Hello,

We sell 1/14 construction machines to modellers and clubs, who work them outdoors in sand and damp soil. They keep asking for a ready-to-run, radio-controlled crawler excavator with real hydraulics, a one-piece boom and a rotating timber grapple. We would take 150 a year and can pay about 4,500 euros each, ex works.

It must lift 1.5 kg at full reach without tipping, whichever way the upper body faces, and pick up logs from the ground 650 mm from the slewing axis. The grapple should open 120 mm and turn through 200 degrees. The upper body must turn without end. A loaded arm may sink 10 mm a minute at most, and everything must stop if the radio signal is lost. We want 70 mm/s on the level and a 20 degree loading ramp climbed.

For our low loader and transport case, keep the width within 280 mm and the tail within 320 mm of the slewing axis. One person carries it, so 25 kg is the limit.

It has to take our battery (11.1 V, 5,000 mAh, 138 x 44 x 26 mm, XT60 plug) and run 0.7 hours on it. Our spare hoses and fittings are good for 40 bar, so please work at that. Owners already have tools that hang on two 5 mm pins, 39 mm apart, between cheeks 37.6 mm apart. These must be changed by hand, and a released tool must not drop. Some need a second oil circuit. Please leave three more oil functions free for later.

We assume you have what most precision model makers have: milling, turning, grinding, sheet metal, welding and painting in house, and regular suppliers of castings, forgings, extrusions, mouldings, gears, springs, printed parts, plating, heat treatment and electronics.

Kind regards

# The design

## What 1.5 kg at full reach does to a 20 kg machine

A 468 mm boom and a 237 mm stick put the grapple's axis 718 mm from the slewing axis at ground level. Two cases size the machine.

- **Tipping sideways.** The outer chain rail is 111 mm from the axis. The load pulls with 1.5 × 0.607 = 0.9 kg m. The arm, estimated at 4.1 kg, adds 1.2.
- **Lifting.** Load and arm put about 26 N m on the boom's foot at full reach, and about 18 N m with the boom at its lowest.

The tail may not pass 320 mm, so the counterweight must be dense. About 0.56 litres of iron is 4 kg, 252 mm behind the axis: 4 × 0.363 = 1.5 kg m. The other 11.9 kg gives 1.3. That is 2.8 against 2.1. The same shape in aluminium leaves 1.9, and the machine tips.

## Layouts weighed

| Choice | Taken | Rejected, and why |
|---|---|---|
| Boom lift | two cylinders, bore 14 | one of that bore: 12 N m at the lowest position, where 18 is needed |
| Travel | electric motors | oil motors: at full pull both tracks would take 21 W of the pump's 35 W at 35 bar, so the arm would slow |
| Travel motor | along the frame, with bevel gears | across, on the sprocket's axis: it would hang 18 mm above the ground between the tracks, where the belly clears 32 |
| Boom | laser-cut plates screwed to milled blocks | milled whole: a 490 x 131 x 35 mm block weighs 6 kg, mostly chips, which the price does not allow |
| Leads to the tracks | slip ring | twisted cable: it needs end stops |

## Force at every axis

The relief valve opens at 40 bar, and I rate the cylinders at 35. A 14 mm bore then pushes with 154 mm² × 3.5 = 539 N and, with a 6 mm rod, pulls with 440 N.

| Axis | Needs | Has |
|---|---|---|
| Track, each | 50 N on the ramp | 1.8 N m × 2 less losses = 3.3 N m; on 28 mm, 118 N |
| Slew | about 2 N m to start in a second | 0.6 × 128/17 less losses = 4 N m |
| Boom | 26 N m at full reach; 18 at the lowest | 2 × 539 × 0.057 = 61; 2 × 539 × 0.022 = 24 |
| Stick | about 6 N m | 440 × 0.047 = 21 extended; 440 × 0.023 = 10 folded |
| Tool | 0.8 N m with the grapple hanging | 11 or more at full reach; 2.5 at full curl |
| Jaws | 0.5 N m each | 275 N × 9.5 mm = 2.6 N m |
| Rotator | bearing friction | 0.2 N m; a clutch protects the gears |

The stick's rod is the slenderest. Over 296 mm a 6 mm rod buckles at about 1,400 N, against 616 N at relief. A 5 mm rod would buckle near 660 N. The barrel's 1 mm wall sees 4 × 7 / 1 = 28 MPa, so mild steel tube is enough.

## Turning without end

A crossed roller bearing of 55 x 120 x 15 takes weight and tipping together. Load and arm tip it with 27 N m, which on its 85 mm roller circle is about 640 N, against 29.5 kN static. Its bore is what counts: the slip ring with its 44.5 mm flange hangs inside. Six circuits of 5 A serve three leads to each track motor, which peaks at 4.5 A.

## Tracks that stay on

Forty-nine shoes run on eight bottom rollers, whose flanges stand outside both rails. A spring holds the idler forward with 260 N, over twice the track's 118 N, so normal driving does not slacken the chain. A nut behind a window in the frame sets it.

## Oil that holds still

The pump gives 380 × 11.1 × 0.16 = 675 ml/min, or about 600 after leakage. The boom cylinders take 2 × 154 × 83 mm³ = 26 ml, so a full lift lasts 2.6 s. The tank holds about 135 ml; the rods displace only 10.

Nine rotary spools sit in one block, each turned by a servo: tool, second tool circuit, stick, boom, jaws and four plugged. The arm's sinking depends on spool clearance, so bores and spools are ground in pairs to 0.008 mm. Opposite slots balance the side load on each spool. Two shock valves let the tool cylinder give way at 40 bar, where full curl still holds 2.5 × 40/35 = 2.9 N m; set to 50, they would let a forced tool load its hoses a quarter above their limit.

## Changing tools by hand

The tool's rear pin lies in a slot that rises 25° to its mouth, so with the coupler level a released tool stays hooked. A 5° wedge slides under the front pin. A screw with a tommy bar moves it 5.6 mm in seven turns.

The grapple turns on a sealed crossed roller bearing, driven by a small gear motor. Its two hoses pass outside, so a lug stops it at 120° each way before they pull taut.

## How each family is made at 150 a year

| Pieces | Material | Process, and what it asks |
|---|---|---|
| Centre and track frames | aluminium 6061-T6 | milled; pockets open to a face, corners rounded |
| Boom and stick plates, track plates | stainless 304 | laser-cut, flat or with one bend |
| Chain shoes, 14,700 a year | steel C45 | metal injection moulded; the number pays for the mould; pin holes reamed |
| Rollers, idlers | 11SMnPb30 | turned |
| Counterweight | cast iron | sand-cast; tapered pocket, only seats milled |
| Cab, hood, locker | PA12 | nylon powder printing; too few for moulds |
| Body cover | aluminium 5052-H32 | laser-cut, shoulders bent to a 10 mm radius |
| Coupler core, head bracket | aluminium 7075-T6 | milled |
| Cylinder barrels and heads | mild steel | tube and turned parts, brazed |
| Valve block; spools | cast iron; stainless 420 | milled and ground; turned and ground |

Motors, controllers, pump, servos, bearings, bevel gears, slip ring, seals and fittings are bought.

## Lines across the joints

Steel tubes run along the boom's back, and hoses bridge the pivots. Behind the boom's foot the hoses stand in an arch that flattens as the boom falls. The lower ends of the tubes are stepped in height, so that pliers reach each nut. Self-sealing couplings on the stick free the grapple's hoses.

## Assembly and service

1. Build both track frames on the centre frame and close the chains.
2. Fit bearing and slip ring, then the deck, fitted out on the bench.
3. Pin on boom, stick and cylinders; run the lines; fill and bleed.
4. Fit cover, locker and cab last. The lamps of locker and cab unplug.

The hood is held by magnets and opens onto battery, fuse and switch.

## Check against the brief

| Target | Verdict |
|---|---|
| 1.5 kg at full reach | to be tested; 2.8 against 2.1 kg m by estimate |
| Reach 650 mm | met, 718 |
| Grapple 120 mm, 200° | met, about 133 mm and 240° |
| Endless slew | met; the bearing has no stop, and a slip ring feeds the tracks |
| Sinking 10 mm/min | to be tested; estimate 5 |
| Stop on signal loss | to be tested; motors stop, servos centre the valves |
| 70 mm/s | met, about 80 at 11.1 V |
| 20° ramp | to be tested; the drives give 236 N against about 100, but steel shoes may slip on a smooth ramp: they need a friction of tan 20° = 0.36, or else rubber pads |
| Width 280, tail 320 mm | met, 254 and 284 |
| 25 kg | met, 20 |
| Battery fits | met; 138 x 44 x 26 mm on a 150 x 90 mm tray, with an XT60 socket |
| 0.7 h | to be tested; it allows 7.1 A on average, and the pump alone takes 8 A at full work, so the average of a working cycle must be summed first |
| 40 bar | missed when a load forces the arm; the relief valve holds the pump to 40 and two shock valves hold the tool's lines to 40, but boom, stick, jaws and second tool circuit still need their own at 40; their leakage counts in the sinking test |
| Tools on 39 mm pins, by hand | met; seats 39 mm apart, coupler 36.6 mm wide between cheeks 37.6 apart, tommy screw |
| Released tool must not drop | missed; it stays hooked with the coupler level, but can slide out with the front tipped up by more than 25°. A sprung catch, freed by finger, must close the rear slot's mouth; its room between the owners' cheeks, and clear of the stick at full curl, has to be tried |
| Second circuit, three spare | met, four spare |
| 4,500 euros | not costed; flat plates, printed covers and moulded shoes serve it, but bought parts and shop hours must be added up before release |
| Sand and damp soil | not shown; the track gears run closed in grease, but the slewing gear is open and the side grilles and the openings in the hood and the boom's well pass dust and spray. A skirt round the gear, filters over grilles and slots, and rubber curtains round the hoses in the well's windows must be added, then tried |

One more open point, and one trade-off I accept:

- At full curl the tool cylinder pulls with 2.5 N m, about what a loaded grapple held out sideways needs, so there is no reserve. The need must be worked out from the grapple's weight; if it is more, the curl has to end sooner, where the links give more leverage.
- No joint of the arm has a position sensor; the driver works by eye.

## Sinking arm, sliding tool, overloaded hoses, dust

The spools have no springs. If power fails while the boom or the stick is being lowered, it can go on sinking. I do not accept that: the lift cylinders' base line and the stick cylinder's rod-end line each need a pilot-operated check valve that shuts when the pump stops, with the shock valve on the cylinder's side of it; smooth lowering has to be tested.

Neither the check valves nor the slot's catch nor the shock valves for boom, stick, jaws and second tool circuit nor the guards against dust and spray are in the model that follows, and all four hold up its release. Room for the added valves has still to be found: on the valve block the spools are 13 mm apart, and each shock valve's drain would run into the next valve.

design.py (build123d, millimetres) builds the pieces and their assembly, and ends with product, the parts list, where each made piece names the folder of its shop programs. Its other words: bodies: what moves as one, the first standing still; joins: how the copies of a body hold; joints: a tree, each at 0 in the pose drawn; stops: copies that meet at the end of a range; loops: pins that close a linkage; couples: gears, screws, belts and cables; springs: their two ends; cables: drawn only; order: each copy with the way it comes from, and how far; show: about six seconds of the product at work; digs: goes into the ground; yearly: how many are made in a year; spec: the ratings, loads, sizes and flows of such a product; drives: what moves each axis; tools: tool points with their payload. Part 1 of 6:

FILE: design.py
"""Radio-controlled hydraulic crawler excavator, 1/14, with a one-piece boom and a rotating timber grapple."""
import math
from contextlib import contextmanager
from functools import cache

from build123d import *


def polar(r, angle, centre=(0, 0)):
    return (centre[0] + r * math.cos(math.radians(angle)), centre[1] + r * math.sin(math.radians(angle)))


def heading(a, b):
    return math.degrees(math.atan2(b[1] - a[1], b[0] - a[0]))


def along(a, b, run, left=0):
    """The point that lies run from a toward b, and left to the left of that line."""
    return polar(left, heading(a, b) + 90, polar(run, heading(a, b), a))


def crossing(a, ra, b, rb):
    """Where two circles cross, left of the line from a to b."""
    d = math.dist(a, b)
    run = (ra * ra - rb * rb + d * d) / (2 * d)
    return along(a, b, run, math.sqrt(ra * ra - run * run))


def circle_of(r, count, first=0, centre=(0, 0)):
    return [polar(r, first + 360 * k / count, centre) for k in range(count)]


# ---- Threads, ISO metric coarse
PITCH = {1.6: 0.35, 2: 0.4, 2.5: 0.45, 3: 0.5, 4: 0.7, 5: 0.8, 6: 1.0, 8: 1.25}
CORE = {1.6: 1.25, 2: 1.6, 2.5: 2.05, 3: 2.5, 4: 3.3, 5: 4.2, 6: 5.0, 8: 6.8}
CLEAR = {1.6: 1.8, 2: 2.3, 2.5: 2.8, 3: 3.4, 4: 4.5, 5: 5.5}
CAP_HEAD = {1.6: (3.0, 1.5), 2: (3.8, 1.5), 2.5: (4.5, 2), 3: (5.5, 2.5), 4: (7, 3), 5: (8.5, 4)}  # ISO 4762: diameter, key
BUTTON_HEAD = {3: (5.7, 1.65, 2), 5: (9.5, 2.75, 3)}  # ISO 7380: diameter, height, key
SUNK_KEY = {2: 1.3, 2.5: 1.5, 3: 2, 4: 2.5, 5: 3}  # ISO 10642
SUNK_HEAD = 2.24  # ISO 10642: head diameter in thread diameters
DRILL_POINT = 0.3  # depth of a 118 degree point in diameters
LEAD_IN = 0.3
RUN = 0.04  # play of a pin in its reamed hole
PRESS = {4: 0.025, 12: 0.04}  # oversize of a ground pin that is pressed into a reamed hole
SEAM_W, SEAM_DEEP = 0.4, 0.25  # engraved panel seams
X, Y, Z = Vector(1, 0, 0), Vector(0, 1, 0), Vector(0, 0, 1)
CUT = Mode.SUBTRACT

# ---- Track units. Their frame: x along the track toward the sprocket, y up from the floor, z outward from the chain's middle
GAUGE = 206
SHOE_COUNT, SHOE_PITCH, SHOE_W = 49, 16.5, 48
SHOE_PLATE = (-4.7, -3.2)  # from the pins' line
SHOE_GAP, GROUSER_H, GROUSER_W = 0.3, 1.8, 1.8
RAIL_R, BARREL_D, CHAIN_PIN_D, CHAIN_PIN_L, CHAIN_PLAY = 3, 4.4, 2, 16, 0.1
SPRING_PIN_D, SPRING_PIN_L, SPRING_PIN_WALL, SPRING_PIN_CHAMFER, SPRING_PIN_SLOT = CHAIN_PIN_D, CHAIN_PIN_L, 0.4, 0.45, 0.24  # the master pin
INNER_LUG, OUTER_LUG = (2.6, 5.2), (5.4, 8)
SPROCKET_TEETH, SPROCKET_T, SPROCKET_TIP = 21, 4, 29.8  # the chain takes every second tooth
PITCH_R = SHOE_PITCH / 2 / math.sin(2 * math.pi / SPROCKET_TEETH)
PIN_Y = GROUSER_H - SHOE_PLATE[0]
AXLE_Y = PIN_Y + PITCH_R
SPROCKET = (158, AXLE_Y)
ROLLER_D, ROLLER_FLANGE, ROLLER_W = 10, 2, 19  # the flanges stand outside both rails
ROLLER_AXLE_D, ROLLER_JOURNAL, ROLLER_FLOAT = 4, 5, 0.3
ROLLERS = [(-104 + 30.2 * k, PIN_Y + RAIL_R + ROLLER_D / 2) for k in range(8)]
TOP_ROLLER_D, TOP_ROLLERS = 9, [(-40, 71), (48, 71)]
IDLER_D, IDLER_RIB_D, IDLER_W = 47.4, 51.2, 17
FRAME_IN, WALL_IN, WALL_OUT, ROOF_SEAT, FRAME_OUT = -34, -17, -10, -4.5, 14.5  # faces of the track frame, from inside to outside
FRAME_TOP, SPINE = 62, (-113, 12, 23, 41)
PLATE_T, PLATE_LOW, ROOF_Y, ROOF_L, ROOF_X = 2, 9, 44, 22, (-115, 122)
PLATE_OUT = FRAME_OUT + PLATE_T
PLATE_SCREWS = [(-30, 37), (-30, 28), (-101, 25.2), (4, 32)]
GUIDE_Y, GUIDE_SCREWS_X, GUIDE_T = 8.5, (-157, -138, -121), 4
YOKE_H, YOKE_ARM, YOKE_BRIDGE = 10, (9.7, 14.2), (27, 34)
SPRING_D, SPRING_WIRE, SPRING_COILS, SPRING_PRELOAD = 12, 2.4, 11, 7.5  # 260 N on the idler, over twice the track's rated pull
SPRING_SEAT, SPRING_GUIDE, SPRING_WASHER = -68, (6, 60), (6.4, 12, 1.6)
ADJUSTER, NUT_WINDOW = 14.4, (-123, -110, 11)  # from the yoke to the face of the nut that sets the spring, and the way in for its spanner
MOTOR_TILT, MOTOR_Z, TRAVEL_MOTOR_D, TRAVEL_MOTOR_L, MOTOR_PLATE = 4, -14, 32, 84, (33, 38)
MOTOR_ROOM, MOTOR_FLOOR, MOTOR_WAY = 32.3, -30.3, (28, 145)  # the pocket's walls take the motor plate's torque
MOTOR_BOLTS = circle_of(13, 4)
SNOUT_FACE, SNOUT_SIDE, PINION_BUSH, PINION_HUB = 17, 20, (12, 16, 8), 30  # the motor plate's square nose carries the pinion and plugs the gear case
GEAR_CASE_R, GEAR_COVER, GEAR_COVER_T = 21, (50, 20, 4), 2  # the cover's far corners: along the motor, to each side, radius
GEAR_ROOM_D, GEAR_ROOF = 32.6, (-3.9, -2.5)  # the case is filled with grease
GEAR_COVER_SCREWS = [*[polar(18.7, a) for a in (100, 140, 180, 220, 260)], *[(x, k * y) for x, y in ((19, 19.9), (43, 21.2)) for k in (-1, 1)]]
BEVEL_TEETH, BEVEL_FACE = (15, 30), 5  # module 1
BEVEL_PHASE = {"left": 12, "right": 12}  # degrees that set the pinions' teeth into their wheels' gaps
SHAFT_D, JOURNAL_D, BEARING_686, SHAFT_IN, SHAFT_OUT = 8, 6, (6, 13, 5), -25.5, 16.5
GEAR_SHIM = (6, 9, 1)  # sets the mesh
SHAFT_FLAT, MOTOR_FLAT = 3.2, 2.5  # from the axis; the bevel gears have D-bores
SEAT_686, END_FLOAT = BEARING_686[1] - 0.01, 0.1  # the bearings' seats are N7
HUB_D, HUB_BOLTS = 22, circle_of(7.5, 4)
COVER_D, COVER_SPIGOT, COVER_BOLTS = 30, 16, circle_of(12, 10)
STEPS_X, STEP_T, STEP_OFF, STEP_Y, STEP_HALF = (-72, 77), 1.5, 4, (24, 55), (15, 12)
STEP_SCREWS = [(x, y) for x in (-11.5, 11.5) for y in (28.5, 37)]
GUARDS_X, GUARD_T, GUARD_SCREWS = (-43.6, 47), 3, [(-11.5, 14), (11.5, 14)]
LEG_SCREWS = [(x * k, y) for k in (-1, 1) for x, y in ((66, 49), (90, 42))]
LEAD_HOLE, LEAD_HOLE_D, CENTRE_WALL = (24, 46), 7, 8
# ---- Centre frame and slewing ring
CENTRE_Z, BOSS_TOP, BOSS_D = (35, 66), 77, 124
CENTRE_HALF = [(101, GAUGE / 2 + FRAME_IN), (101, 66), (66, 32)]
BELLY_T, BELLY_SCREWS = 1.5, [(x, y) for x in (-78, 78) for y in (-61, 61)]
SLEW_BEARING, SLEW_ROLLERS, OUTER_BOLTS, INNER_BOLTS = (55, 120, 15), 85, circle_of(52.5, 8, 22.5), circle_of(32.5, 8, 22.5)
RING_TEETH, PINION_TEETH, RING_T, RING_BORE = 128, 17, 6, 92  # module 1
BACKLASH = 0.1
SLIP_RING_D, SLIP_ROTOR_D, SLIP_FLANGE = 22, 7.8, (44.5, 2.4)

# ---- Upper body. Its frame: x forward from the slew axis, y to the left, z up from the floor
SLEW_ANGLE = -81.7
BEARING_TOP = BOSS_TOP + SLEW_BEARING[2]
UNDERSIDE, DECK, SILL, BODY_TOP, HALF_WIDTH = 100, 105, 114.5, 194, 114.5
TAIL_SEAM, TAIL, DECK_NOSE, TANK_FRONT, CAB_REAR, CAB_NOSE = -222, -276, 68, 5, -12, 122
WELL_LEFT, WELL_RIGHT, WELL_BACK, WALL_T = 40.5, -42, -92, 5
COVER_T, SHOULDER_R = 1.2, 10
INSIDE, CEILING = HALF_WIDTH - COVER_T, BODY_TOP - COVER_T
SLEW_MOTOR_AT, SLEW_MOTOR_BOLTS = (-(RING_TEETH + PINION_TEETH) / 2, 0), circle_of(11, 4, 45)
PINION_PHASE = (SLEW_ANGLE + 180) * -RING_TEETH / PINION_TEETH + 180 / PINION_TEETH  # sets its teeth into the ring gear's gaps
SLIP_BOLTS, SLIP_SEAT, HUB_SPIGOT_D = circle_of(17.45, 3), -10, 40
TONGUE, WEIGHT_SCREWS = (-250, 78), [(-238, y) for y in (-60, 0, 60)]  # the deck's end under the counterweight
BOOM_FOOT, LIFT_FOOT, LIFT_Y = (14, 141), (63, 112), 27.5
CHEEK_Y, LUG_Y, CHEEK_SCREWS_X, LUG_SCREWS_X = 17, 33, (15, 32, 48), (47, 54)
KEEPER_T, KEEPER_ARM, KEEPER_NECK = 1.5, 10.5, 4
FOOT_PIN_D, PIVOT_PIN_D, PIN_D = 8, 6, 5
WALL_SCREWS = {"Cab bulkhead": [(CAB_REAR - 2.5, y) for y in (54, 102)], "Left well wall": [(x, WELL_LEFT + 2.5) for x in (-84, -25)], "Well back": [(WELL_BACK - 2.5, y) for y in (-8, 8)],
               "Right well wall": [(x, WELL_RIGHT - 2.5) for x in (-84, -8)], "Tank front": [(TANK_FRONT - 2.5, y) for y in (-102, -52)]}
POST, POST_SCREW_Z = 8, 117
COVER_POSTS, LOCKER_POSTS = [(-41, 1), (-41, -1), (-119, -1)], [18, 50]
TIE_BAR, WEDGE, DOOR_SEAM = (-66, 177), -54, -81
GRILLE = [(-101, 175.5, 1.5), (-123, 125.5, 2), (-160, 127.5, 150), (-195, 134, 4), (-182, 166, 14), (-140, 173, 150)]
LATCHES = [(-69, 130), (-94, 130)]
HOOD, HOOD_H, HATCH = (-219, -98, -62, 92), 18, (-213, -104, -57, 87)
HOOD_MAGNET, STRIKER, HOOD_EAR, HOOD_MAGNETS = (6, 2), (8, 1), 10, [(-152, HATCH[2] + 5), (-152, HATCH[3] - 5)]  # together they hold the hood with about 9 N
HOOD_SEAMS = [((x, -26), (x, 56)) for x in (-183, -198)]
LOCKER_NOSE, LOCKER_TOP, LOCKER_WALL = 66, 146, 2.5
LAMP = (13, 6, 3)
RAIL_D, RAIL_BEND, RAIL_Y = 2, 3, -118
HANDRAIL = [(40, RAIL_Y + 8, 122), (40, RAIL_Y, 122), (82, RAIL_Y, 122), (53, RAIL_Y, 213), (-6, RAIL_Y, 220), (-6, RAIL_Y, 176), (-6, RAIL_Y + 8, 176)]
GRAB_RAIL = [(-14, -96, BODY_TOP - 2), (-14, -96, BODY_TOP + 5), (-14, -54, BODY_TOP + 5), (-14, -54, BODY_TOP - 2)]
# ---- Cab
CAB_WALL, CAB_FLOOR, CAB_ARC, CAB_ARC_R, CAB_FRONT_T, VISOR_Z = 2, 120, (-116, 143), 240, 4, 227
ROOF = [(129, 234, 1), (108, 240, 20), (42, 245, 150), (-6, 244, 7)]
CAB_BACK = [(-12, 180, 150), (CAB_REAR, SILL)]
DOOR_WINDOW = [(41.5, 233, 1.5), (41.5, 159.5, 1.5), (80, 150, 120), (118.8, 147, 1.5), (117.5, 183, 150), (102.5, 226.5, 1.5)]
QUARTER_WINDOW = [(9, 235, 2), (5, 168, 27), (36.5, 160, 1.5), (36.5, 234, 1.5)]
RIGHT_WINDOW = [(4, 234, 4), (-2, 160, 6), (60, 138, 60), (116, 134, 3), (115, 183, 150), (100, 226, 3)]
REAR_WINDOW = (48, 107, 198, 235)
FRAME_W, FRAME_T, PANE_T = 2.4, 0.6, 1
DOOR_REAR, DOOR_SILL, DOOR_GAP, DOOR_SWING, DOOR_HANDLE, DOOR_RECESS = 39, 119, 0.3, 175, (106, 130.5), (97, 116, 135.5, 138)
HINGES_Z, HINGE_L, HINGE_LEAF, KNUCKLE_D, HINGE_PIN_D = (137, 217), 15, (2.4, 0.6), 2.4, 1
DOOR_MAGNET, DOOR_CATCH, CATCH_LUG = (3, 1), (115, 130.5), (112, 121, 126, 135)
CAB_CREASE, ROOF_HOLES = ((37, 151.5), (-7, 162)), [(81, 110), (27, 110)]
CAB_SCREWS = [(-4, 1), (110, 1), (104, -1)]
BASE_SCREWS, SEAT_SCREWS = [(2, 52), (2, 98), (92, 52), (92, 98)], [(66, 66), (66, 89)]
ROOF_PLATE, ROOF_SCREWS = (54, 96, 47, 105), [(x, y) for x in (60, 90) for y in (51.5, 100.5)]
PUCK_AT, BEACON_AT = (12, 55), (28, 102)
CAB_RAIL = [(3, HALF_WIDTH - 3, 237), (3, 119, 237), (-9, 119, 237), (-13, 119, 184), (-2, 119, 184), (-2, HALF_WIDTH - 3, 184)]
HOSE_D, SUPPLY_D, TUBE_D, SOCKET_PLAY = 3, 4, 4, 0.05  # hoses to the cylinders, hoses between tank, pump and valve, steel tubes
# ---- Hydraulics and electrics
VALVE = (-202, -168, -37, 85, 132)
SPOOLS_Y, SPOOL_Z, SPOOL_D, SPOOL_L, SPLINE_D = [-28 + 13 * k for k in range(9)], 118, 8, 39, 4.8
SPOOL_PLAY, SPOOL_SEALS = 0.008, (1.7, 31)  # spool and bore are ground and paired: a loaded arm sinks about 5 mm a minute
SPOOL_RINGS, SPOOL_RING = (5.5, 26.5), (3.15, 1.3)  # grooves all round over the pressure and the return gallery: width, depth
SPOOL_SLOT, SLOT_LENGTH = (1.6, 1.2), 17  # each groove feeds two opposite slots, so that the oil puts no side load on the spool
(PRESSURE_X, RETURN_X), GALLERY_D, GALLERY_OFF = [VALVE[0] + z for z in SPOOL_RINGS], 5.2, 6
PORT_OFF, PORT_D = (5, 2.7), 1.5
CHECK_NECK, SHOCK_BAR, SHOCK_MOUTHS = 8, 40, (15.5, 15)  # the shock valves' drain and service mouths
VALVE_SCREWS = [(x, y) for x in (-189, -172.5) for y in (-21.5, 69.5)]
SERVO_X, SERVO_EARS, SERVO_RAIL_SCREWS = -152.2, (-19.2, 8.6), [(-157.2, -39.5), (-157.2, 87.5)]
TANK, TANK_WALL, LID_T = (-217, -126, -111, -66, 160), 5.5, 4
GASKET_T, LID_Z = 1, TANK[4] + 0.8  # the gasket is squeezed by a fifth
LID_SCREWS = [(x, y) for x in (-213, -171.5, -130) for y in (-108.2, -68.8)]
TANK_SCREWS = [(-214.2, -88.5), (-128.8, -98)]
FILLER_AT, SUCTION = (-196, -90), (-80, 114)
PUMP_AXIS, PUMP_HOUSING, PUMP, PUMP_MOTOR = (-80, 128), (-72, -46), (15.5, 30, 45), (35, 42)
PUMP_BOLTS, PUMP_MOTOR_BOLTS, PUMP_FEET = [(-10, -17), (10, 17)], [(-12.5, 0), (12.5, 0)], [(-54, -94), (-54, -66)]
TRAY, TRAY_Z, TRAY_T, TRAY_POSTS = (-212, -122, -58, 92), 161, 2, [(-206, -50), (-206, 60), (-128, -46), (-128, 86)]
BATTERY, STRAPS_Y, STRAP_W, PAD_T = (-207, -163, -54, 84, 26), (-22, 38), 12, 3
FAN_AT, SWITCH_AT, SWITCH_BODY, SWITCH_BUSH = (-142, -22), (-132, 66), (14.5, 29, 19), 12
PLUG_AT, PLUG, PLUG_HOLDER, HOLDER_SCREWS = (-142, 20), (16, 16, 8), (14, 20, 12), [(0, -13), (0, 13)]  # the battery's socket stands upright, 17 clear of the pack
FUSE_AT, FUSE = (-153, 60), (12, 26, 24)
BOARD_AT, BOARD, BOARD_T, BOARD_LIFT = (-104, 47), (80, 58), 1.6, 6
BOARD_HOLES = [(x, y) for x in (4, BOARD[0] - 4) for y in (4, BOARD[1] - 4)]
SPLITTER, SPLITTER_X, SPLITTER_SCREWS = (-58, -45, -20, 20, 132), -53, [(-52, -9), (-52, 9)]
SPLITTER_WAYS = [(13, 116, 11), (5.5, 124, -11)]  # a gallery for both lift cylinders' bases and one for both heads: outlets to each side, level, inlet
CAB_SOCKETS, LOCKER_SOCKET, CAB_NOTCH = [(60 + 12 * k, 130) for k in range(4)], (-60, 114), (55, 101, 135)  # the lamps plug in outside the body cover
LAMP_SOCKET, SOCKET_FLANGE, LAMP_PLUG = (6, 8), (7.4, 0.8), (5.5, 7)
DRIVERS_AT = [(-116, y) for y in (-30, -6, 18)]
ROTATOR_FUSE, ROTATOR_FUSE_AT = (14, 6, 4), (-116, 35)

# ---- Cylinders. Their frame: z from the base pin toward the rod
BORE, BARREL_OD, ROD_D, HEAD_D, ROD_THREAD, STUD_L = 14, 16, 6, 20, 4, 5.8
EYE_W, EYE_R, EYE_L, ROD_EYE_L = 10, 6, 12, 9
BASE_PORT, BASE_END, BASE_FLOOR, BASE_FLAT = 23, 28, 32.5, 7
FLOOR_RECESS, PASSAGE_D, PASSAGE_OFF = (10, 0.5), 2, 2.9  # oil gets under a piston that stands on the floor
HEAD_L, HEAD_PORT, TUBE_SEAT = 20, 11, 15  # back from the gland's face
PORT_BOSS, BOSS_SPIGOT, BOSS_SEAT = (8, 2.4), (5.5, 1.2), 8.4  # brazed into the head: a full face and a full thread for the banjo
HEAD_FLAT = BOSS_SEAT + PORT_BOSS[1]
FLANGE_T, GLAND_L, PISTON_L, GLAND_SCREWS = 3, 22.5, 7, circle_of(8.5, 6)
SEAL_CORD, SEAL_DEEP, SEAL_GROOVE, GLAND_SEAL, ROD_SEAL = 1.5, 1.25, 1.85, -6, -2.6
BARREL_LEAD_IN = 1  # length of the taper that takes the piston's seal over the brazed joint, from the head into the barrel
CYLINDERS = {"Boom": (145, 166.5), "Stick": (168, 190.5), "Tool": (135, 148.2)}  # base pin to gland face, pin to pin when closed
RATED_BAR, RELIEF_BAR = 35, 40
TUBE_WALL, TUBE_BEND, SOCKET = 0.5, 7, 5
BANJO_EYE, BANJO_SOCKET, BANJO_MOUTH, UNION_MOUTH, TALL_NECK = 3.9, 6.6, 11.5, 7, 10
FEED_Y = HEAD_FLAT + BANJO_EYE
FEED_END, FEED_INWARD, TIE_AT = 46, (14.5, 23), 53  # the lift cylinders' four tubes meet in front of the boom's foot
CLIP_AT, STICK_FEED_JOG = 76, 8
GUARD_R, GUARD_RUN, GUARD_TURN = 20, 8, 45  # the hoses pass between deck and boom at its lowest

# ---- Boom. Its frame: x from the foot pin to the stick pin, y toward its back, z to the right
BOOM_L, BOOM_ANGLE, BOOM_RANGE, BOOM_W = 468, 32, [-70.2, 27.8], 32
SIDE_T, STRIP_T, STRIP_GAP, STRIP_SCREW_Z, RELIEF_D = 2.5, 2, 0.2, 4.5, 6.4
BOOM_CORE = BOOM_W / 2 - SIDE_T
BOOM_SHAPE = [(0, 0, 14), (196.4, -12.9, -75), (385, 11, 0), (398, 35, 0), (197, 17.2, 100)]  # foot, belly, seam, seam, back
NOSE_R, FORK_W, FORK_FROM, NOSE_W, NOSE_FLARE = 8.5, 28.6, 428, 35, (408, 422)
TRUNNION, TRUNNION_D, STICK_RAM_FOOT = (200.5, 91), 12, (260, 116)
BOOM_SCREWS = [(18, 10), (-9.5, -1), (166, 64), (150, 95), (272, 85), (259, 55), (387.5, 29.5), (382.4, 20.7)]
BOOM_STRIPS = {  # edge of the outline; from, to; screws; tube clamps
    "Lower belly strip": (0, 10, 168, (22, 156), ()), "Upper belly strip": (1, 30, 174.4, (42, 121, 162), ()),
    "Upper back strip": (3, 0.3, 142, (13, 58, 130), (4,)), "Lower back strip": (4, 2, 160, (14, 148), (62, 114))}
KNEE_WINDOWS = [[(158, 74), (186, 70), (186, 108), (160, 97)], [(214, 68), (264, 63), (258, 84), (215, 106)]]
LUG_RUN, LUG_W, LUG_FLOOR, LUG_KEEPER = (147, 179), 16, 4, 190
LUG_SCREWS = (153, 172)
FOOT_BUSH, PIVOT_BUSH, LINK_BUSH = (8, 12, 12), (6, 10, 10), (5, 9, 8)
BACK_TUBES_Z, BACK_TUBE_H, CLAMP_L, CLAMP_GAP, CLAMP_SCREW_Z = (10.3, 17.5), 3.7, 5.6, 0.2, 5.7
BACK_TUBE_ENDS = {"Inner boom tube": (12, 16, 2), "Boom tube": (5, 10, 4)}  # the ends rise by turns, so that pliers reach each nut: rise, run, start past the upper back
STICK_HOSE_Z, LAMP_LEAD_Z, AUX_HOSES_Z, AUX_HOSE_H = 1.55, sum(BACK_TUBES_Z) / 2, (11.7, 16.1), 9
ROTATOR_LEAD_H, AUX_OUTBOARD = 10.75, 13  # the hoses and the lead on the right tubes swing out round the nuts
TIES, TIE_SECTION = [(4, 106), (4, 54), (3, 110), (3, 30)], (2.5, 1)  # edge and run of the cable ties round the right tubes
WORK_LAMP, WORK_LAMP_AIM, WORK_LAMP_Z, WORK_LAMP_SCREW, WORK_LAMP_FOOT = (225, 98), -25, 27.5, -10.5, 4
PIVOT_KEEPER, NOSE_SCREW = 168, (454, 2)
LOCK_PLATE, LOCK_PLATE_AT, LOCK_PLATE_ANGLE = (10, 5, 1), (216, 86.5), 58

# ---- Stick. Its frame: x from the boom's pin to the tool's pin, y toward its back, z to the right
STICK_L, STICK_ANGLE, STICK_RANGE, STICK_W = 237, -87.7, [-39, 78], 28
STICK_CORE = STICK_W / 2 - SIDE_T
HEEL, TOOL_RAM_FOOT, LINK_PIVOT, TIP_R = (-58.2, 25.5), (25, 56.6), (201, 3.4), 7.5
STICK_BELLY, STICK_BACK = ((32, -9.3), (193, -7.5)), ((193, 14.8), (36, 39.3))
STICK_SHAPE = [STICK_BELLY[1], *STICK_BACK, (34.5, 50, 5), (31, 63.5, 7), (-10, 58, 150), (-56, 50, 22), (-67.5, 20, 9), (-28, 6, 60), (-6, -9, 14), STICK_BELLY[0]]
STICK_HEAD = [(-12, -14), (63, -14), (63, 40), (36, 39.3), (-18, 54, 8), (-42, 28, 4), (-22, 5, 20)]
STICK_WINDOW = [(11, 3), (44, 3), (44, 26), (-14, 34), (-20, 22)]
STICK_SCREWS = [(-34, 27), (57, 29), (57, 0), (185.5, 0), (185.5, 8.5)]
STICK_STRIPS = {"Stick belly strip": (STICK_BELLY, 6, 160.7, (18, 78, 148), ()), "Stick back strip": (STICK_BACK, 0.5, 155, (13, 84, 144), ())}
STICK_RIB, TIP_TONGUE = (105, 115), 173
HEEL_KEEPER, RAM_KEEPER = 10, 190
HEEL_HOLE, BACK_HOLE_RUN = (-57, 33.5), 23
AUX_Z, AUX_APART = STICK_W / 2 + 5, 12.4
AUX_PATH = [(41.5, 13), (72.5, 30), (148, 19), (160, -2)]
ROTATOR_PLUG, ROTATOR_PLUG_AT = (22, 7, 5), (112, -3)  # on the right plate
AUX_CLAMPS = [(AUX_PATH[:2], 16), (AUX_PATH[2:], 13)]
# ---- Tool linkage
SIDE_LINK_L, CENTRE_LINK_L, TOOL_ARM, TOOL_RANGE = 43, 47.4, 38.6, [-130, 30]
LINK_R, LINK_Z = 6, STICK_W / 2 + 0.3

# ---- Quick coupler. Its frame: x from the stick's pin to the link's pin, y up, z to the right
COUPLER_T, COUPLER_SCREWS, COUPLER_KEEPERS = 4, [(15, -11.8), (33.5, -11.8)], (-20, 190)
COUPLER_Z = LINK_Z + COUPLER_T
REAR_PIN, FRONT_PIN, CORE_BOX = (6.5, -19), (45.5, -19), (1, 54, -26.7, -8.2)
REAR_SLOT_ANGLE, CORE_TAPER = 25, 3  # the rear slot rises to its mouth, so that an unlatched tool hangs in it; the tapered tail centres the tool
NOSE_BOSS = (55, 10)  # its face and its width
WEDGE_W, WEDGE_NUT, WEDGE_TIP, WEDGE_FLOOR, WEDGE_ANGLE, WEDGE_TRAVEL = 8, (31, 38), 47.5, -24.7, 5, 5.6  # slides under the front pin
LATCH_Y, LATCH_M, LATCH_L, LATCH_THREAD, LATCH_HEAD, TOMMY = -13.2, 5, 29, 16, (7.5, 9), (2, 16)  # the wedge is drawn by a tommy screw
LATCH_GROOVE = (4, 2.15, 1.7)  # for the dowel that keeps the screw in: from the head, width, root radius
BRACKET_W, BRACKET_WALL, BRACKET_FLOOR, BRACKET_PIN_L, BRACKET_HOLE = 43, 2.7, (-29.5, -27), 45, (31, -23)
BRACKET_SHAPE = [(16, BRACKET_FLOOR[0]), (59, BRACKET_FLOOR[0]), (59, BRACKET_FLOOR[1]), (50, -13, 8), (26, -17, 40), (1, -12.5, 5), (1, -24.5, 5), (16, -24, 4.2)]
# ---- Rotator. z runs up its axis from the bracket's underside
ROTATOR_X, ROTATOR_ANGLE, ROTATOR_SWING = 40, -4.5, 120
DRUM_D, DRUM_H, DRUM_SEAM, DRUM_SPIGOT, DRUM_BORE, DRUM_SCREWS = 32, 14, 8, 18, 16, circle_of(12.2, 4, 45)
ROTATOR_BEARING, ROTATOR_ROLLERS, BEARING_FACE, SPINDLE_END, MICRO_FACE, MICRO_SCREWS = (20, 36, 8), 27.7, -16.3, -27, -25, [(-4.5, 0), (4.5, 0)]
RING_GROOVE, ROTATOR_SEAT, SNAP_RING = BEARING_FACE - ROTATOR_BEARING[2], ROTATOR_BEARING[1] - 0.01, (33.6, 37.15, 0.8)
COLLAR_D, COLLAR_HOLE, COLLAR_SCREWS, GRAPPLE_TOP, GRAPPLE_T = 40, 28.6, circle_of(16.6, 4, 45), -27.5, 2
COLLAR_SEAM, COLLAR_FLUTES, FLUTE_D = -17.5, circle_of(21, 4), 3.2
STOP_LUG, STOP_TONGUE, STOP_HOLE = (7, 20), (6.6, 160 - ROTATOR_SWING), 20.6  # inner radius and half angle; they meet before the hoses are taut
CLUTCH_D, CLUTCH_T, CLUTCH_HUBS, CLUTCH_SPRING, DRIVE_PLATE_T = 26, 1.5, (5.4, 8), (8.2, 16, 0.4, 0.53), 3.5  # slips at 0.4 N m, under the gear motor's peak
# ---- Grapple. Its frame: x toward the left jaw, y up the rotator's axis, z along the jaws' pins
GRAPPLE_HALF, GRAPPLE_NOTCH, GRAPPLE_SHOULDER, GRAPPLE_BOTTOM, GRAPPLE_WINDOW, GRAPPLE_BEND = 20, 18.2, 23, -58.7, (16, -41.5, 6), 1.6  # the top edges are bends
JAW_PIVOT, JAW_RANGE, TINE_T, TINE_Z = (35, -52.7), [-43, 17], 3, 23.5
TINE = [(-5, -6.8, 3), (4, -12, 14), (12, -20, 25), (17.5, -35, 30), (18, -47, 30), (14.5, -61), (17, -68.3), (23.5, -59, 25), (27.5, -44, 40), (27, -30, 40), (20.5, -14, 40), (10, 2, 10), (3, 8, 1), (-5.5, 3, 4)]
TINE_HOLES, CROSS_BAR, CROSS_BAR_D = [(15.5, -16), (21.5, -50)], (6, -6.5), 5.8  # the cross bar is ground from 6 mm stock; its ends and the jaw's pin carry the tines
BLADE, BLADE_AT, BLADE_ANGLE = (7, 2), (17.6, -67.2), 55
LEVER_PIN, TIMING_PIN, LEVER_Z, SMALL_PIN_D = polar(11.5, 107), polar(11.5, 252), 7, 3
JAW_BORE, JAW_ROD_D, JAW_BODY, JAW_FLOOR, JAW_FACE, JAW_CLOSED = 10, 5, (17, 13), 10.5, 48, 57
JAW_PORTS, JAW_PISTON_L, JAW_GLAND, JAW_SEAL = (6, 41), 5, (-9.5, 2.5), (1, 0.82, 1.3)
JAW_MOUTH = (10.5, 9.8)  # wider than the bore as far as the port, so that the piston's seal goes in clear of it
JAW_GLAND_SCREWS = [(x, y) for x in (-6.6, 6.6) for y in (-4.6, 4.6)]

# ---- Hoses and leads
POWER_D, MOTOR_D, SIGNAL_D, LAMP_LEAD_D, ROTATOR_CABLE_D = 2.6, 1.4, 1.2, 0.8, 2.5
WELL_ARCH = 37  # slack for the boom's whole fall
WELL_SLACK = {"Inner boom tube": (0, 17), "Boom tube": (8, 0)}  # the risen ends swing furthest, so their hoses take more: a higher arch, a deeper bight
TERMINALS = {"battery": (12, 47), "pump": (10, 31), "left track": (10, 20), "right track": (14, 7), "slew": (24, 7), "fan": (34, 7), "receiver": (44, 7)}  # first pin of each, on the board
TERMINAL_STEP = {"battery": (0, -7.2), "pump": (0, -5), "left track": (0, -3.96), "right track": (3.96, 0), "slew": (3.96, 0), "fan": (2.5, 0), "receiver": (3, 0)}
LAMPS, LAMP_HEADER, LAMP_PITCH = ["left visor", "right visor", "beacon", "cab", "left boom", "right boom", "locker"], (73, 42), 2.54


# ================================================================ Sketches and features
def rounded_corners(points, closed=True):
    """Lines and arcs through corners (x, y) or (x, y, radius)."""
    corners, n = [], len(points)
    for k, p in enumerate(points):
        at = Vector(*p[:2])
        if len(p) < 3:
            corners.append((at, None, at))
            continue
        a, b = ((Vector(*points[j % n][:2]) - at).normalized() for j in (k - 1, k + 1))
        half = math.acos(a.dot(b)) / 2
        corners.append((at + a * (p[2] / math.tan(half)), at + (a + b).normalized() * (p[2] / math.sin(half) - p[2]), at + b * (p[2] / math.tan(half))))
    edges = []
    for k, (start, middle, end) in enumerate(corners):
        if middle is not None:
            edges.append(Edge.make_three_point_arc(start, middle, end))
        if (closed or k < n - 1) and (corners[(k + 1) % n][0] - end).length > 1e-5:
            edges.append(Edge.make_line(end, corners[(k + 1) % n][0]))
    return Wire(edges)


def outline(*points):
    return Face(rounded_corners(points))


def tangent_normals(circles):
    return [heading(a, b) - math.degrees(math.acos((a[2] - b[2]) / math.dist(a[:2], b[:2]))) for a, b in zip(circles, [*circles[1:], circles[0]])]


def around(*circles):
    """The face inside a string laid anticlockwise round circles (x, y, radius); a negative radius is a hollow, 0 a corner."""
    normals, edges = tangent_normals(circles), []
    for k, c in enumerate(circles):
        start, end, after = normals[k - 1], normals[k], circles[(k + 1) % len(circles)]
        if c[2]:
            turn = (end - start) % 360 if c[2] > 0 else -((start - end) % 360)
            edges.append(Edge.make_three_point_arc(*(polar(c[2], start + turn * f, c) for f in (0, 0.5, 1))))
        edges.append(Edge.make_line(polar(c[2], end, c), polar(after[2], end, after)))
    return Face(Wire(edges))


def rect(x0, x1, y0, y1, r=0):
    return outline(*[(x, y, r) if r else (x, y) for x, y in ((x0, y0), (x1, y0), (x1, y1), (x0, y1))])


def disc(at, d):
    return Face(Wire.make_circle(d / 2, Plane((at[0], at[1], 0))))


def slot(a, b, width):
    return around((*a, width / 2), (*b, width / 2))


def both(points):
    """An outline from its half at +x, listed from the bottom up."""
    return [*points, *[(-p[0], *p[1:]) for p in reversed(points)]]


SIDE = Plane.XZ  # sketch x forward, sketch y up; its normal points to the right of the machine
FRONT = Plane.YZ  # sketch x to the left, sketch y up; its normal points forward


def prism(faces, start, end, plane=Plane.XY, mode=Mode.ADD):
    """Extrudes sketches on a plane from one offset to another."""
    faces = faces if isinstance(faces, list) else [faces]
    extrude([plane.offset(start) * f for f in faces], end - start, dir=plane.z_dir, mode=mode)


def block(x0, x1, y0, y1, z0, z1, r=0, mode=Mode.ADD):
    prism(rect(x0, x1, y0, y1, r), z0, z1, mode=mode)


def turned(profile, mode=Mode.ADD):
    """Revolves a half section (radius, z) about the z axis."""
    revolve(Plane.XZ * outline(*profile), Axis.Z, mode=mode)


def sleeve(bore, d, z0, z1, edge=0):
    """Half section of a ring or a rod, with its outer edges broken."""
    rim = [(d / 2 - edge, z0), (d / 2, z0 + edge), (d / 2, z1 - edge), (d / 2 - edge, z1)] if edge else [(d / 2, z0), (d / 2, z1)]
    return [(bore / 2, z0), *rim, (bore / 2, z1)]


def seats(points, way):
    """Places for screws: each point lies on the face under the head, and way points out of that face."""
    return [Location(Plane(Vector(p), z_dir=way)) for p in points]


def seats_z(points, z, way=1):
    return seats([(p[0], p[1], z) for p in points], Z * way)


def bore(places, steps):
    """Cuts a round hole of steps (diameter, depth) under each place."""
    section = [(0, -steps[0][1]), *[(d / 2, -depth) for d, depth in steps], *([(0, -steps[-1][1])] if steps[-1][0] else [])]
    tool = Solid.revolve(Plane.XZ * outline(*section), 360, Axis.Z)
    add([place * tool for place in places], mode=CUT)


def drill(places, d, depth, start=0):
    bore(places, [(d, start), (d, start + depth)])


def ream(places, d, depth, start=0):
    """A through hole for a fit, with a lead-in at its mouth."""
    bore(places, [(d + 2 * LEAD_IN, start), (d, start + LEAD_IN), (d, start + depth)])


def blind(places, d, depth, start=0):
    bore(places, [(d, start), (d, start + depth), (0, start + depth + DRILL_POINT * d)])


def tap(places, m, depth, start=0):
    """A blind thread, its core hole two pitches deeper."""
    end = start + depth + 2 * PITCH[m]
    bore(places, [(m, start), (m, start + depth), (CORE[m], start + depth), (CORE[m], end), (0, end + DRILL_POINT * CORE[m])])


def sink(places, m, depth):
    """A clearance hole, countersunk for ISO 10642."""
    head = round(SUNK_HEAD * m + 0.1, 1)
    bore(places, [(head, 0), (CLEAR[m], (head - CLEAR[m]) / 2), (CLEAR[m], depth)])


def hexagon(af):
    return outline(*circle_of(af / math.sqrt(3), 6))


def bent_rod(points, d, wall=0):
    """Sweeps a rod or a tube along corners in the XY plane."""
    path = rounded_corners(points, closed=False)
    start = Plane((*points[0][:2], 0), z_dir=(*polar(1, heading(points[0], points[1])), 0))
    section = Face(Wire.make_circle(d / 2, start), [Wire.make_circle(d / 2 - wall, start)] if wall else [])
    sweep(section, path)


def bent_wire(points, r, d):
    """Sweeps a wire along corners in space."""
    with BuildLine() as path:
        FilletPolyline(*points, radius=r)
    sweep(Face(Wire.make_circle(d / 2, Plane(points[0], z_dir=Vector(points[1]) - Vector(points[0])))), path.wire())


def inset(face, by):
    return Face(face.outer_wire().offset_2d(-by, Kind.INTERSECTION))


def flat_piece(face, t, *holes):
    """A plate with holes (points, diameter)."""
    with BuildPart() as piece:
        prism(face, 0, t)
        for points, d in holes:
            drill(seats_z(points, t), d, t)
    return piece.part


def turned_piece(profile):
    with BuildPart() as piece:
        turned(profile)
    return piece.part


# ================================================================ Standard parts
def screw_shank(m, length, top=0):
    return [(0, -length), (m * 0.38, -length), (m / 2, -length + m * 0.12), (m / 2, top)]


def make_cap_screw(m, length):
    head, key = CAP_HEAD[m]
    with BuildPart() as screw:
        turned([*screw_shank(m, length), (head / 2, 0), (head / 2, m * 0.9), (head / 2 - m * 0.1, m), (0, m)])
        prism(hexagon(key), m * 0.45, m, mode=CUT)
    return screw.part


def make_sunk_screw(m, length):
    head = SUNK_HEAD * m
    with BuildPart() as screw:
        turned([*screw_shank(m, length, (m - head) / 2), (head / 2, 0), (0, 0)])
        prism(hexagon(SUNK_KEY[m]), -m * 0.44, 0, mode=CUT)
    return screw.part


def make_button_screw(m, length):
    head, high, key = BUTTON_HEAD[m]
    with BuildPart() as screw:
        turned([*screw_shank(m, length), (head / 2, 0), (head / 2, high * 0.15), (head * 0.4, high * 0.75, high), (head * 0.22, high), (0, high)])
        prism(hexagon(key), high * 0.35, high, mode=CUT)
    return screw.part


def make_set_screw(m, length):
    with BuildPart() as screw:
        turned([*screw_shank(m, length), (0, 0)])
        prism(hexagon(m / 2), -m / 2, 0, mode=CUT)
    return screw.part


def make_tapping_screw(d, length):
    with BuildPart() as screw:
        turned([(0, -length), (0.2, -length), (d / 2, 0.8 * d - length), (d / 2, 0), (d * 0.95, 0), (d * 0.95, d * 0.48), (d * 0.64, d * 0.83), (0, d * 0.83)])
        prism([rect(-d / 2, d / 2, -0.25, 0.25), rect(-0.25, 0.25, -d / 2, d / 2)], d * 0.4, d, mode=CUT)
    return screw.part


def make_dowel(d, length):
    return turned_piece(sleeve(0, d, 0, length, d / 10))


def make_ring(bore_d, d, width):
    """A washer or a sealed ball bearing."""
    return turned_piece(sleeve(bore_d, d, 0, width))


def make_bush(bore_d, d, length):
    """A sintered bush to ISO 2795, its outside s7."""
    return make_ring(bore_d, d + 0.03, length)


def make_spring_pin_pin():
    with BuildPart() as pin:
        with Locations((0, 0, -SPRING_PIN_L / 2)):
            Cylinder(SPRING_PIN_D / 2, SPRING_PIN_L)
            chamfer(pin.edges().filter_by(GeomType.CIRCLE), SPRING_PIN_CHAMFER, 0.5 * SPRING_PIN_WALL)
            Cylinder(SPRING_PIN_D / 2 - SPRING_PIN_WALL, SPRING_PIN_L, mode=Mode.SUBTRACT)
        with Locations((0, -SPRING_PIN_D / 2, -SPRING_PIN_L / 2)):
            Box(SPRING_PIN_SLOT, SPRING_PIN_D, SPRING_PIN_L, mode=Mode.SUBTRACT)
    return pin.part


def make_o_ring(bore_d, cord):
    with BuildPart() as ring:
        Torus((bore_d + cord) / 2, cord / 2)
    return ring.part


# ================================================================ Tracks
def chain_pins(idler_x):
    """The pins of a chain that is laid round the sprocket, the top rollers and an idler there."""
    lift = TOP_ROLLER_D / 2 + RAIL_R + 0.45
    wheels = [(*SPROCKET, PITCH_R), (*TOP_ROLLERS[1], lift), (*TOP_ROLLERS[0], lift), (idler_x, AXLE_Y, PITCH_R)]
    normals = tangent_normals(wheels)

    def on_path(t):
        k, f = int(t // 2) % len(wheels), t % 2
        a, b = wheels[k], wheels[(k + 1) % len(wheels)]
        if f <= 1:
            return polar(a[2], normals[k - 1] + (normals[k] - normals[k - 1]) % 360 * f, a)
        return tuple(u + (v - u) * (f - 1) for u, v in zip(polar(a[2], normals[k], a), polar(b[2], normals[k], b)))

    t, pins = 0, [on_path(0)]
    for _ in range(SHOE_COUNT):
        step = 0.04
        while step > 1e-9:
            if math.dist(on_path(t + step), pins[-1]) < SHOE_PITCH:
                t += step
            else:
                step /= 2
        pins.append(on_path(t))
    return pins, t - 2 * len(wheels)


@cache
def idler_x():
    """Where the spring pushes the idler: the chain just closes."""
    near, far = -150, -170
    while near - far > 1e-4:
        near, far = ((near + far) / 2, far) if chain_pins((near + far) / 2)[1] > 0 else (near, (near + far) / 2)
    return near


def shoe_plan():
    x0, x1, half, notch, fork, deep = SHOE_GAP, SHOE_PITCH - SHOE_GAP, SHOE_W / 2, INNER_LUG[0], OUTER_LUG[0], SHOE_PITCH - RAIL_R - SHOE_GAP
    return outline((x0, -half), (x1, -half), (x1, -fork), (deep, -fork), (deep, fork), (x1, fork), (x1, half), (x0, half), (x0, notch), (notch, notch), (notch, -notch), (x0, -notch))


def chain_shoe_blank():
    low, high = SHOE_PLATE
    x0, x1, free = SHOE_GAP, SHOE_PITCH - SHOE_GAP, RAIL_R + SHOE_GAP
    with BuildPart() as shoe:
        prism(shoe_plan(), -high, -low, Plane.XZ)
        for x, h in ((SHOE_PITCH - free - GROUSER_W / 2, GROUSER_H), (INNER_LUG[0] + GROUSER_W / 2, GROUSER_H)):
            prism(outline((x - GROUSER_W / 2, low), (x - 0.5, low - h), (x + 0.5, low - h), (x + GROUSER_W / 2, low)), -SHOE_W / 2, SHOE_W / 2)
        for side in (-1, 1):
            for (z0, z1), pin, foot in ((INNER_LUG, 0, (x0, SHOE_PITCH - free)), (OUTER_LUG, SHOE_PITCH, (free, x1))):
                prism([disc((pin, 0), 2 * RAIL_R), rect(*foot, high, RAIL_R), rect(*sorted((pin, SHOE_PITCH / 2)), 0, RAIL_R)], side * z0, side * z1)
            block(free, SHOE_PITCH - free, high, RAIL_R, side * INNER_LUG[1], side * OUTER_LUG[0])
        prism(disc((0, 0), BARREL_D), -INNER_LUG[0], INNER_LUG[0])
        drill(seats([(7.9, low, z) for z in (-5, 5)], -Y), 2.2, 0.6)  # bolt marks
    return shoe.part


def make_chain_shoe():
    with BuildPart() as shoe:
        add(chain_shoe_blank())
        drill(seats_z([(CHAIN_PLAY / 2, 0)], INNER_LUG[1]), CHAIN_PIN_D + CHAIN_PLAY, 2 * INNER_LUG[1])  # off centre, so that the taut chain has its true pitch
        ream(seats_z([(SHOE_PITCH, 0)], OUTER_LUG[1]), CHAIN_PIN_D - 0.02, 2 * OUTER_LUG[1])
    return shoe.part

def make_sprocket():
    gap = BARREL_D + 0.5
    with BuildPart() as sprocket:
        prism(disc((0, 0), 2 * SPROCKET_TIP), 0, SPROCKET_T)
        flank = [(PITCH_R, 0, gap / 2), (SPROCKET_TIP + 2, -gap / 2 - 1.1, 0), (SPROCKET_TIP + 2, gap / 2 + 1.1, 0)]
        prism([Rot(0, 0, 360 * k / SPROCKET_TEETH) * around(*flank) for k in range(SPROCKET_TEETH)], 0, SPROCKET_T, mode=CUT)
        ream(seats_z([(0, 0)], SPROCKET_T), SHAFT_D, SPROCKET_T)
        drill(seats_z(HUB_BOLTS, SPROCKET_T), 3, SPROCKET_T)
    return sprocket.part


def sprocket_shaft_section():
    j, r, wide, hub = JOURNAL_D / 2, SHAFT_D / 2 - 0.01, BEARING_686[2], SPROCKET_T / 2
    start = SHAFT_IN + GEAR_SHIM[2] + 0.05
    return [(0, SHAFT_IN - wide), (j - LEAD_IN, SHAFT_IN - wide), (j, SHAFT_IN - wide + LEAD_IN), (j, start), (r - LEAD_IN, start), (r, start + LEAD_IN), (r, hub), (HUB_D / 2, hub), (HUB_D / 2, hub + 4), (r, hub + 4),
            (r, SHAFT_OUT - END_FLOAT), (j, SHAFT_OUT - END_FLOAT), (j, SHAFT_OUT + wide - LEAD_IN), (j - LEAD_IN, SHAFT_OUT + wide), (0, SHAFT_OUT + wide)]


def make_sprocket_shaft():
    with BuildPart() as shaft:
        turned(sprocket_shaft_section())
        block(-5, 5, SHAFT_FLAT, 5, SHAFT_IN, MOTOR_Z + 3.05, mode=CUT)  # flat for the bevel wheel
        drill(seats_z(HUB_BOLTS, SPROCKET_T / 2 + 4), CLEAR[3], 4)
    return shaft.part


def bevel_gear(teeth, mate):  # each flank is two flats
    """Straight bevel teeth of module 1; the apex is the origin, and the gear lies at -z."""
    cone, length = math.atan2(teeth, mate), math.hypot(teeth, mate) / 2
    small = 1 - BEVEL_FACE / length

    def spot(high, f=1):
        return ((teeth / 2 + high * math.cos(cone)) * f, (-mate / 2 + high * math.sin(cone)) * f)

    def flank(f):
        shape = [(-1.5, 0.85), (0, 0.66), (0.9, 0.24)]
        return Wire.make_polygon([(spot(h, f)[0], w * f, spot(h, f)[1]) for h, w in [*shape, *[(h, -w) for h, w in reversed(shape)]]])

    tooth = Solid.make_loft([flank(1), flank(small)], ruled=True)
    return [Rot(0, 0, 360 * k / teeth) * tooth for k in range(teeth)], spot(-1.3), spot(-1.3, small), spot(-1.7)


def make_bevel_wheel():
    teeth, heel, toe, back = bevel_gear(*BEVEL_TEETH[::-1])
    with BuildPart() as wheel:
        turned([(SHAFT_D / 2, -10.5), (back[0] - 1, -10.5), back, heel, toe, (7, toe[1]), (7, 3), (SHAFT_D / 2, 3)])
        add(teeth)
        block(-3, 3, SHAFT_FLAT + 0.01, SHAFT_D / 2 + 0.5, -10.5, 3)
    return wheel.part


def make_bevel_pinion():
    (teeth, heel, toe, back), journal = bevel_gear(*BEVEL_TEETH), (PINION_BUSH[0] - RUN) / 2
    with BuildPart() as pinion:
        turned([(3.02, -PINION_HUB), (journal - LEAD_IN, -PINION_HUB), (journal, LEAD_IN - PINION_HUB), (journal, back[1]), heel, toe, (3.02, toe[1])])
        add(teeth)
        block(-2, 2, MOTOR_FLAT + 0.02, 3.2, -PINION_HUB, toe[1])
    return pinion.part


def make_travel_motor():
    with BuildPart() as motor:
        r = TRAVEL_MOTOR_D / 2
        turned([(0, -TRAVEL_MOTOR_L), (r - 2, -TRAVEL_MOTOR_L), (r - 0.5, 2 - TRAVEL_MOTOR_L), (r - 0.5, -38), (r, -38), (r, 0), (8, 0), (8, 2), (3.02, 2), (3.02, -6), (0, -6)])
        drill(seats_z(MOTOR_BOLTS, 0), 3, 6)
    return motor.part


def make_travel_motor_shaft():
    with BuildPart() as shaft:
        turned(sleeve(0, 6, -5.9, 22, LEAD_IN))
        block(-3, 3, MOTOR_FLAT, 3, 8, 22, mode=CUT)
    return shaft.part


def motor_axis():
    """z runs along the travel motor's shaft, y outward; the origin is the bevel gears' apex."""
    return Plane((*SPROCKET, MOTOR_Z), x_dir=(*polar(1, 90 - MOTOR_TILT), 0), z_dir=(*polar(1, -MOTOR_TILT), 0)).location


def on_motor_line(run, left=0):
    return along(SPROCKET, polar(1, 180 - MOTOR_TILT, SPROCKET), run, left)


MOTOR_PLATE_OUTER, MOTOR_PLATE_INNER = [1.5, 7.5], [-8, 8]  # screws in the motor plate's edges, under the motor's axis


def motor_plate_screws(offsets):
    return [on_motor_line(sum(MOTOR_PLATE) / 2, left) for left in offsets]


def motor_plate(side):
    t, half, low, high = MOTOR_PLATE[1] - MOTOR_PLATE[0], TRAVEL_MOTOR_D / 2, MOTOR_FLOOR - MOTOR_Z, FRAME_OUT - MOTOR_Z
    nose, length = SNOUT_SIDE / 2, MOTOR_PLATE[1] - SNOUT_FACE
    with BuildPart() as plate:
        prism(outline((-half, low), (half, low), (half, high - 13), (4, high), (-10, high), (-half, high - 13)), 0, t)
        block(-nose, nose, -nose, nose, t, length)
        ream(seats_z([(0, 0)], length), PINION_BUSH[1], length)  # one bore for the motor's boss and the pinion's bush
        drill(seats_z(MOTOR_BOLTS, t), CLEAR[3], t)
        tap(seats([(-x, high, t / 2) for x in MOTOR_PLATE_OUTER], Y), 2, 5.5)
        tap(seats([(-x, low, t / 2) for x in MOTOR_PLATE_INNER], -Y), 3, 5.1)
        if side < 0:
            mirror(about=Plane.XZ, mode=Mode.REPLACE)
    return plate.part


def make_left_motor_plate():
    return motor_plate(1)


def make_right_motor_plate():
    return motor_plate(-1)


def on_motor_strip(start, end, half, r):
    return outline(*[(*on_motor_line(run, left), r) for run, left in ((start, half), (start, -half), (end, -half), (end, half))])


def gear_cover_screws():
    return [on_motor_line(*p) for p in GEAR_COVER_SCREWS]


def track_frame(side):
    nose, case, channel, (x0, x1, window) = (-150, AXLE_Y), (*SPROCKET, GEAR_CASE_R), SNOUT_SIDE / 2 + 0.05, NUT_WINDOW
    with BuildPart() as frame:
        prism(around((-104, 23, 4), (0, 9, -10), (18, 14.5, 4), (110, 14.5, 4), case, (106, FRAME_TOP - 10, 10), (-104, FRAME_TOP - 4, 4)), FRAME_IN, WALL_IN)
        wall = [(-120, PLATE_LOW + 1, 0), (120, PLATE_LOW + 10, 10), case, (106, FRAME_TOP - 10, 10)]
        for x, y in TOP_ROLLERS[::-1]:
            wall += [(x + 11, FRAME_TOP + 4, -4), (x, y, 4.5), (x - 11, FRAME_TOP + 4, -4)]
        prism(around(*wall, (-110, FRAME_TOP - 10, 10), (*nose, 23)), WALL_IN, WALL_OUT)
        prism(around(case, *[(*on_motor_line(MOTOR_WAY[0] - 5, k * channel), 4) for k in (-1, 1)]), WALL_OUT, GEAR_ROOF[1])
        prism(outline((SPINE[0], SPINE[2], 3), (SPINE[1], SPINE[2], 3), (SPINE[1], 40, 4.2), (100, 40), (100, FRAME_TOP - 1), (SPINE[0] + 3, FRAME_TOP - 1, 3), (SPINE[0], 40)), WALL_OUT, ROOF_SEAT)
        block(*SPINE, ROOF_SEAT, FRAME_OUT, r=3)
        # The motor lies in a pocket on the outer side, the gears in one on the inner side; what joins them is the channel for the motor plate's nose
        prism(on_motor_strip(*MOTOR_WAY, MOTOR_ROOM / 2, 4.5), MOTOR_FLOOR, FRAME_OUT, mode=CUT)
        prism(on_motor_strip(SNOUT_FACE + 2, MOTOR_PLATE[1], channel, 2.6), MOTOR_Z - channel, FRAME_OUT, mode=CUT)
        prism([disc(SPROCKET, GEAR_ROOM_D), on_motor_strip(0, SNOUT_FACE + 8, channel, 4.5)], FRAME_IN, GEAR_ROOF[0], mode=CUT)
        drill(seats_z([SPROCKET], GEAR_ROOF[1]), SHAFT_D + 0.2, GEAR_ROOF[1] - GEAR_ROOF[0])
        tap(seats_z(gear_cover_screws(), FRAME_IN, -1), 1.6, 4.6)
        block(-180, SPINE[0] + 5, AXLE_Y - YOKE_H / 2 - 0.1, AXLE_Y + YOKE_H / 2 + 0.1, -YOKE_ARM[1] - 0.3, FRAME_OUT, r=3, mode=CUT)  # guide of the idler's yoke
        block(x0, x1, AXLE_Y - window, AXLE_Y + window, WALL_IN, FRAME_OUT, r=4.5, mode=CUT)
        room = [rect(x0, SPRING_SEAT, AXLE_Y - 7.2, AXLE_Y + 12, 2.6), slot((SPRING_SEAT - 2.6, AXLE_Y - 6.2), (SPRING_SEAT - 2.6, AXLE_Y), 5.2)]  # for the spring, its seat relieved
        prism(room, -SPRING_D / 2 - 0.7, FRAME_OUT, mode=CUT)
        ream(seats_z(ROLLERS, WALL_OUT), ROLLER_AXLE_D, WALL_OUT - FRAME_IN)
        ream(seats_z(TOP_ROLLERS, WALL_OUT), ROLLER_AXLE_D, WALL_OUT - WALL_IN)
        tap(seats_z(PLATE_SCREWS, FRAME_OUT), 2, 6)
        blind(seats_z([(STEPS_X[0] + x, y) for x, y in STEP_SCREWS if x > 0], FRAME_OUT), 2.5, 1.5)  # room for the tips of the step's screws
        prism([rect(x - 6, x + 6, y - 6, y + 6, 4.5) for x, y in LEG_SCREWS if x < 0], MOTOR_FLOOR, FRAME_OUT, mode=CUT)
        sink(seats_z(LEG_SCREWS, MOTOR_FLOOR), 4, MOTOR_FLOOR - FRAME_IN)
        sink(seats_z(motor_plate_screws(MOTOR_PLATE_INNER), FRAME_IN, -1), 3, MOTOR_FLOOR - FRAME_IN)
        drill(seats_z([LEAD_HOLE], MOTOR_FLOOR), LEAD_HOLE_D, MOTOR_FLOOR - FRAME_IN)
        if side < 0:
            mirror(about=Plane.XY, mode=Mode.REPLACE)
    return frame.part


def make_left_track_frame():
    return track_frame(1)


def make_right_track_frame():
    return track_frame(-1)


def make_gear_cover():
    (run, half, r), high, wide = GEAR_COVER, SHAFT_IN - FRAME_IN, BEARING_686[2]
    with BuildPart() as cover:
        prism(around((0, 0, GEAR_CASE_R), (run, -half, r), (run, half, r)), -GEAR_COVER_T, 0)
        prism(disc((0, 0), GEAR_ROOM_D - 0.1), 0, high)
        bore(seats_z([(0, 0)], high), [(SEAT_686, 0), (SEAT_686, wide), (10, wide), (10, wide + 1)])
        drill(seats_z(GEAR_COVER_SCREWS, 0), CLEAR[1.6], GEAR_COVER_T)
    return cover.part


def bent_strip(points, t, r):
    """The section of a sheet t thick whose outside runs through points, turning left, with inside radius r."""
    inner = [along(points[0], points[1], 0, t)]
    for a, b, c in zip(points, points[1:], points[2:]):
        turn = (heading(b, c) - heading(a, b)) % 360
        inner.append((*along(b, c, t * math.tan(math.radians(turn / 2)), t), r))
    inner.append(along(points[-1], points[-2], 0, -t))
    return outline(points[0], *[(*p, r + t) for p in points[1:-1]], points[-1], *inner[::-1])


END_VIEW = Plane((0, 0, 0), x_dir=Z, z_dir=-X)  # sketch x outward, sketch y up


def guide_screws():
    return [(x, AXLE_Y + k * GUIDE_Y) for x in GUIDE_SCREWS_X for k in (-1, 1)]


TRACK_SEAMS = [((ROOF_X[0] - 3, PLATE_LOW + 1), (ROOF_X[0] - 3, 55)), ((ROOF_X[1] + 5, PLATE_LOW + 1), (ROOF_X[1] + 5, 39))]


def track_plate(side):
    flat_top = ROOF_Y - 4
    with BuildPart() as plate:
        prism([outline((-150, PLATE_LOW + 1), (-120, PLATE_LOW), (150, PLATE_LOW), (150, flat_top), (ROOF_X[0] - 2, flat_top), (ROOF_X[0] - 2, 58, 1), (-150, 58)),
               around((-150, 34, 24), (-149, 34, 23.99)), disc(SPROCKET, 43)], FRAME_OUT, PLATE_OUT)
        prism(bent_strip([(PLATE_OUT, flat_top), (PLATE_OUT, ROOF_Y), polar(ROOF_L, 135, (PLATE_OUT, ROOF_Y))], PLATE_T, PLATE_T), -ROOF_X[1], -ROOF_X[0], END_VIEW)
        prism([slot(a, b, SEAM_W) for a, b in TRACK_SEAMS], PLATE_OUT - SEAM_DEEP, PLATE_OUT, mode=CUT)
        ream(seats_z(ROLLERS, FRAME_OUT, -1), ROLLER_AXLE_D + 0.1, PLATE_T)
        sink(seats_z([*PLATE_SCREWS, *guide_screws()], PLATE_OUT), 2, PLATE_T)
        drill(seats_z(motor_plate_screws(MOTOR_PLATE_OUTER), PLATE_OUT), CLEAR[2], PLATE_T)
        tapped = [(x + u, y) for x in STEPS_X for u, y in STEP_SCREWS] + [(x + u, y) for x in GUARDS_X for u, y in GUARD_SCREWS] + [(SPROCKET[0] + x, AXLE_Y + y) for x, y in COVER_BOLTS]
        drill(seats_z(tapped, PLATE_OUT), 2, PLATE_T)
        drill(seats_z([SPROCKET], PLATE_OUT), COVER_SPIGOT, PLATE_T)
        if side < 0:
            mirror(about=Plane.XY, mode=Mode.REPLACE)
    return plate.part


def make_left_track_plate():
    return track_plate(1)


def make_right_track_plate():
    return track_plate(-1)
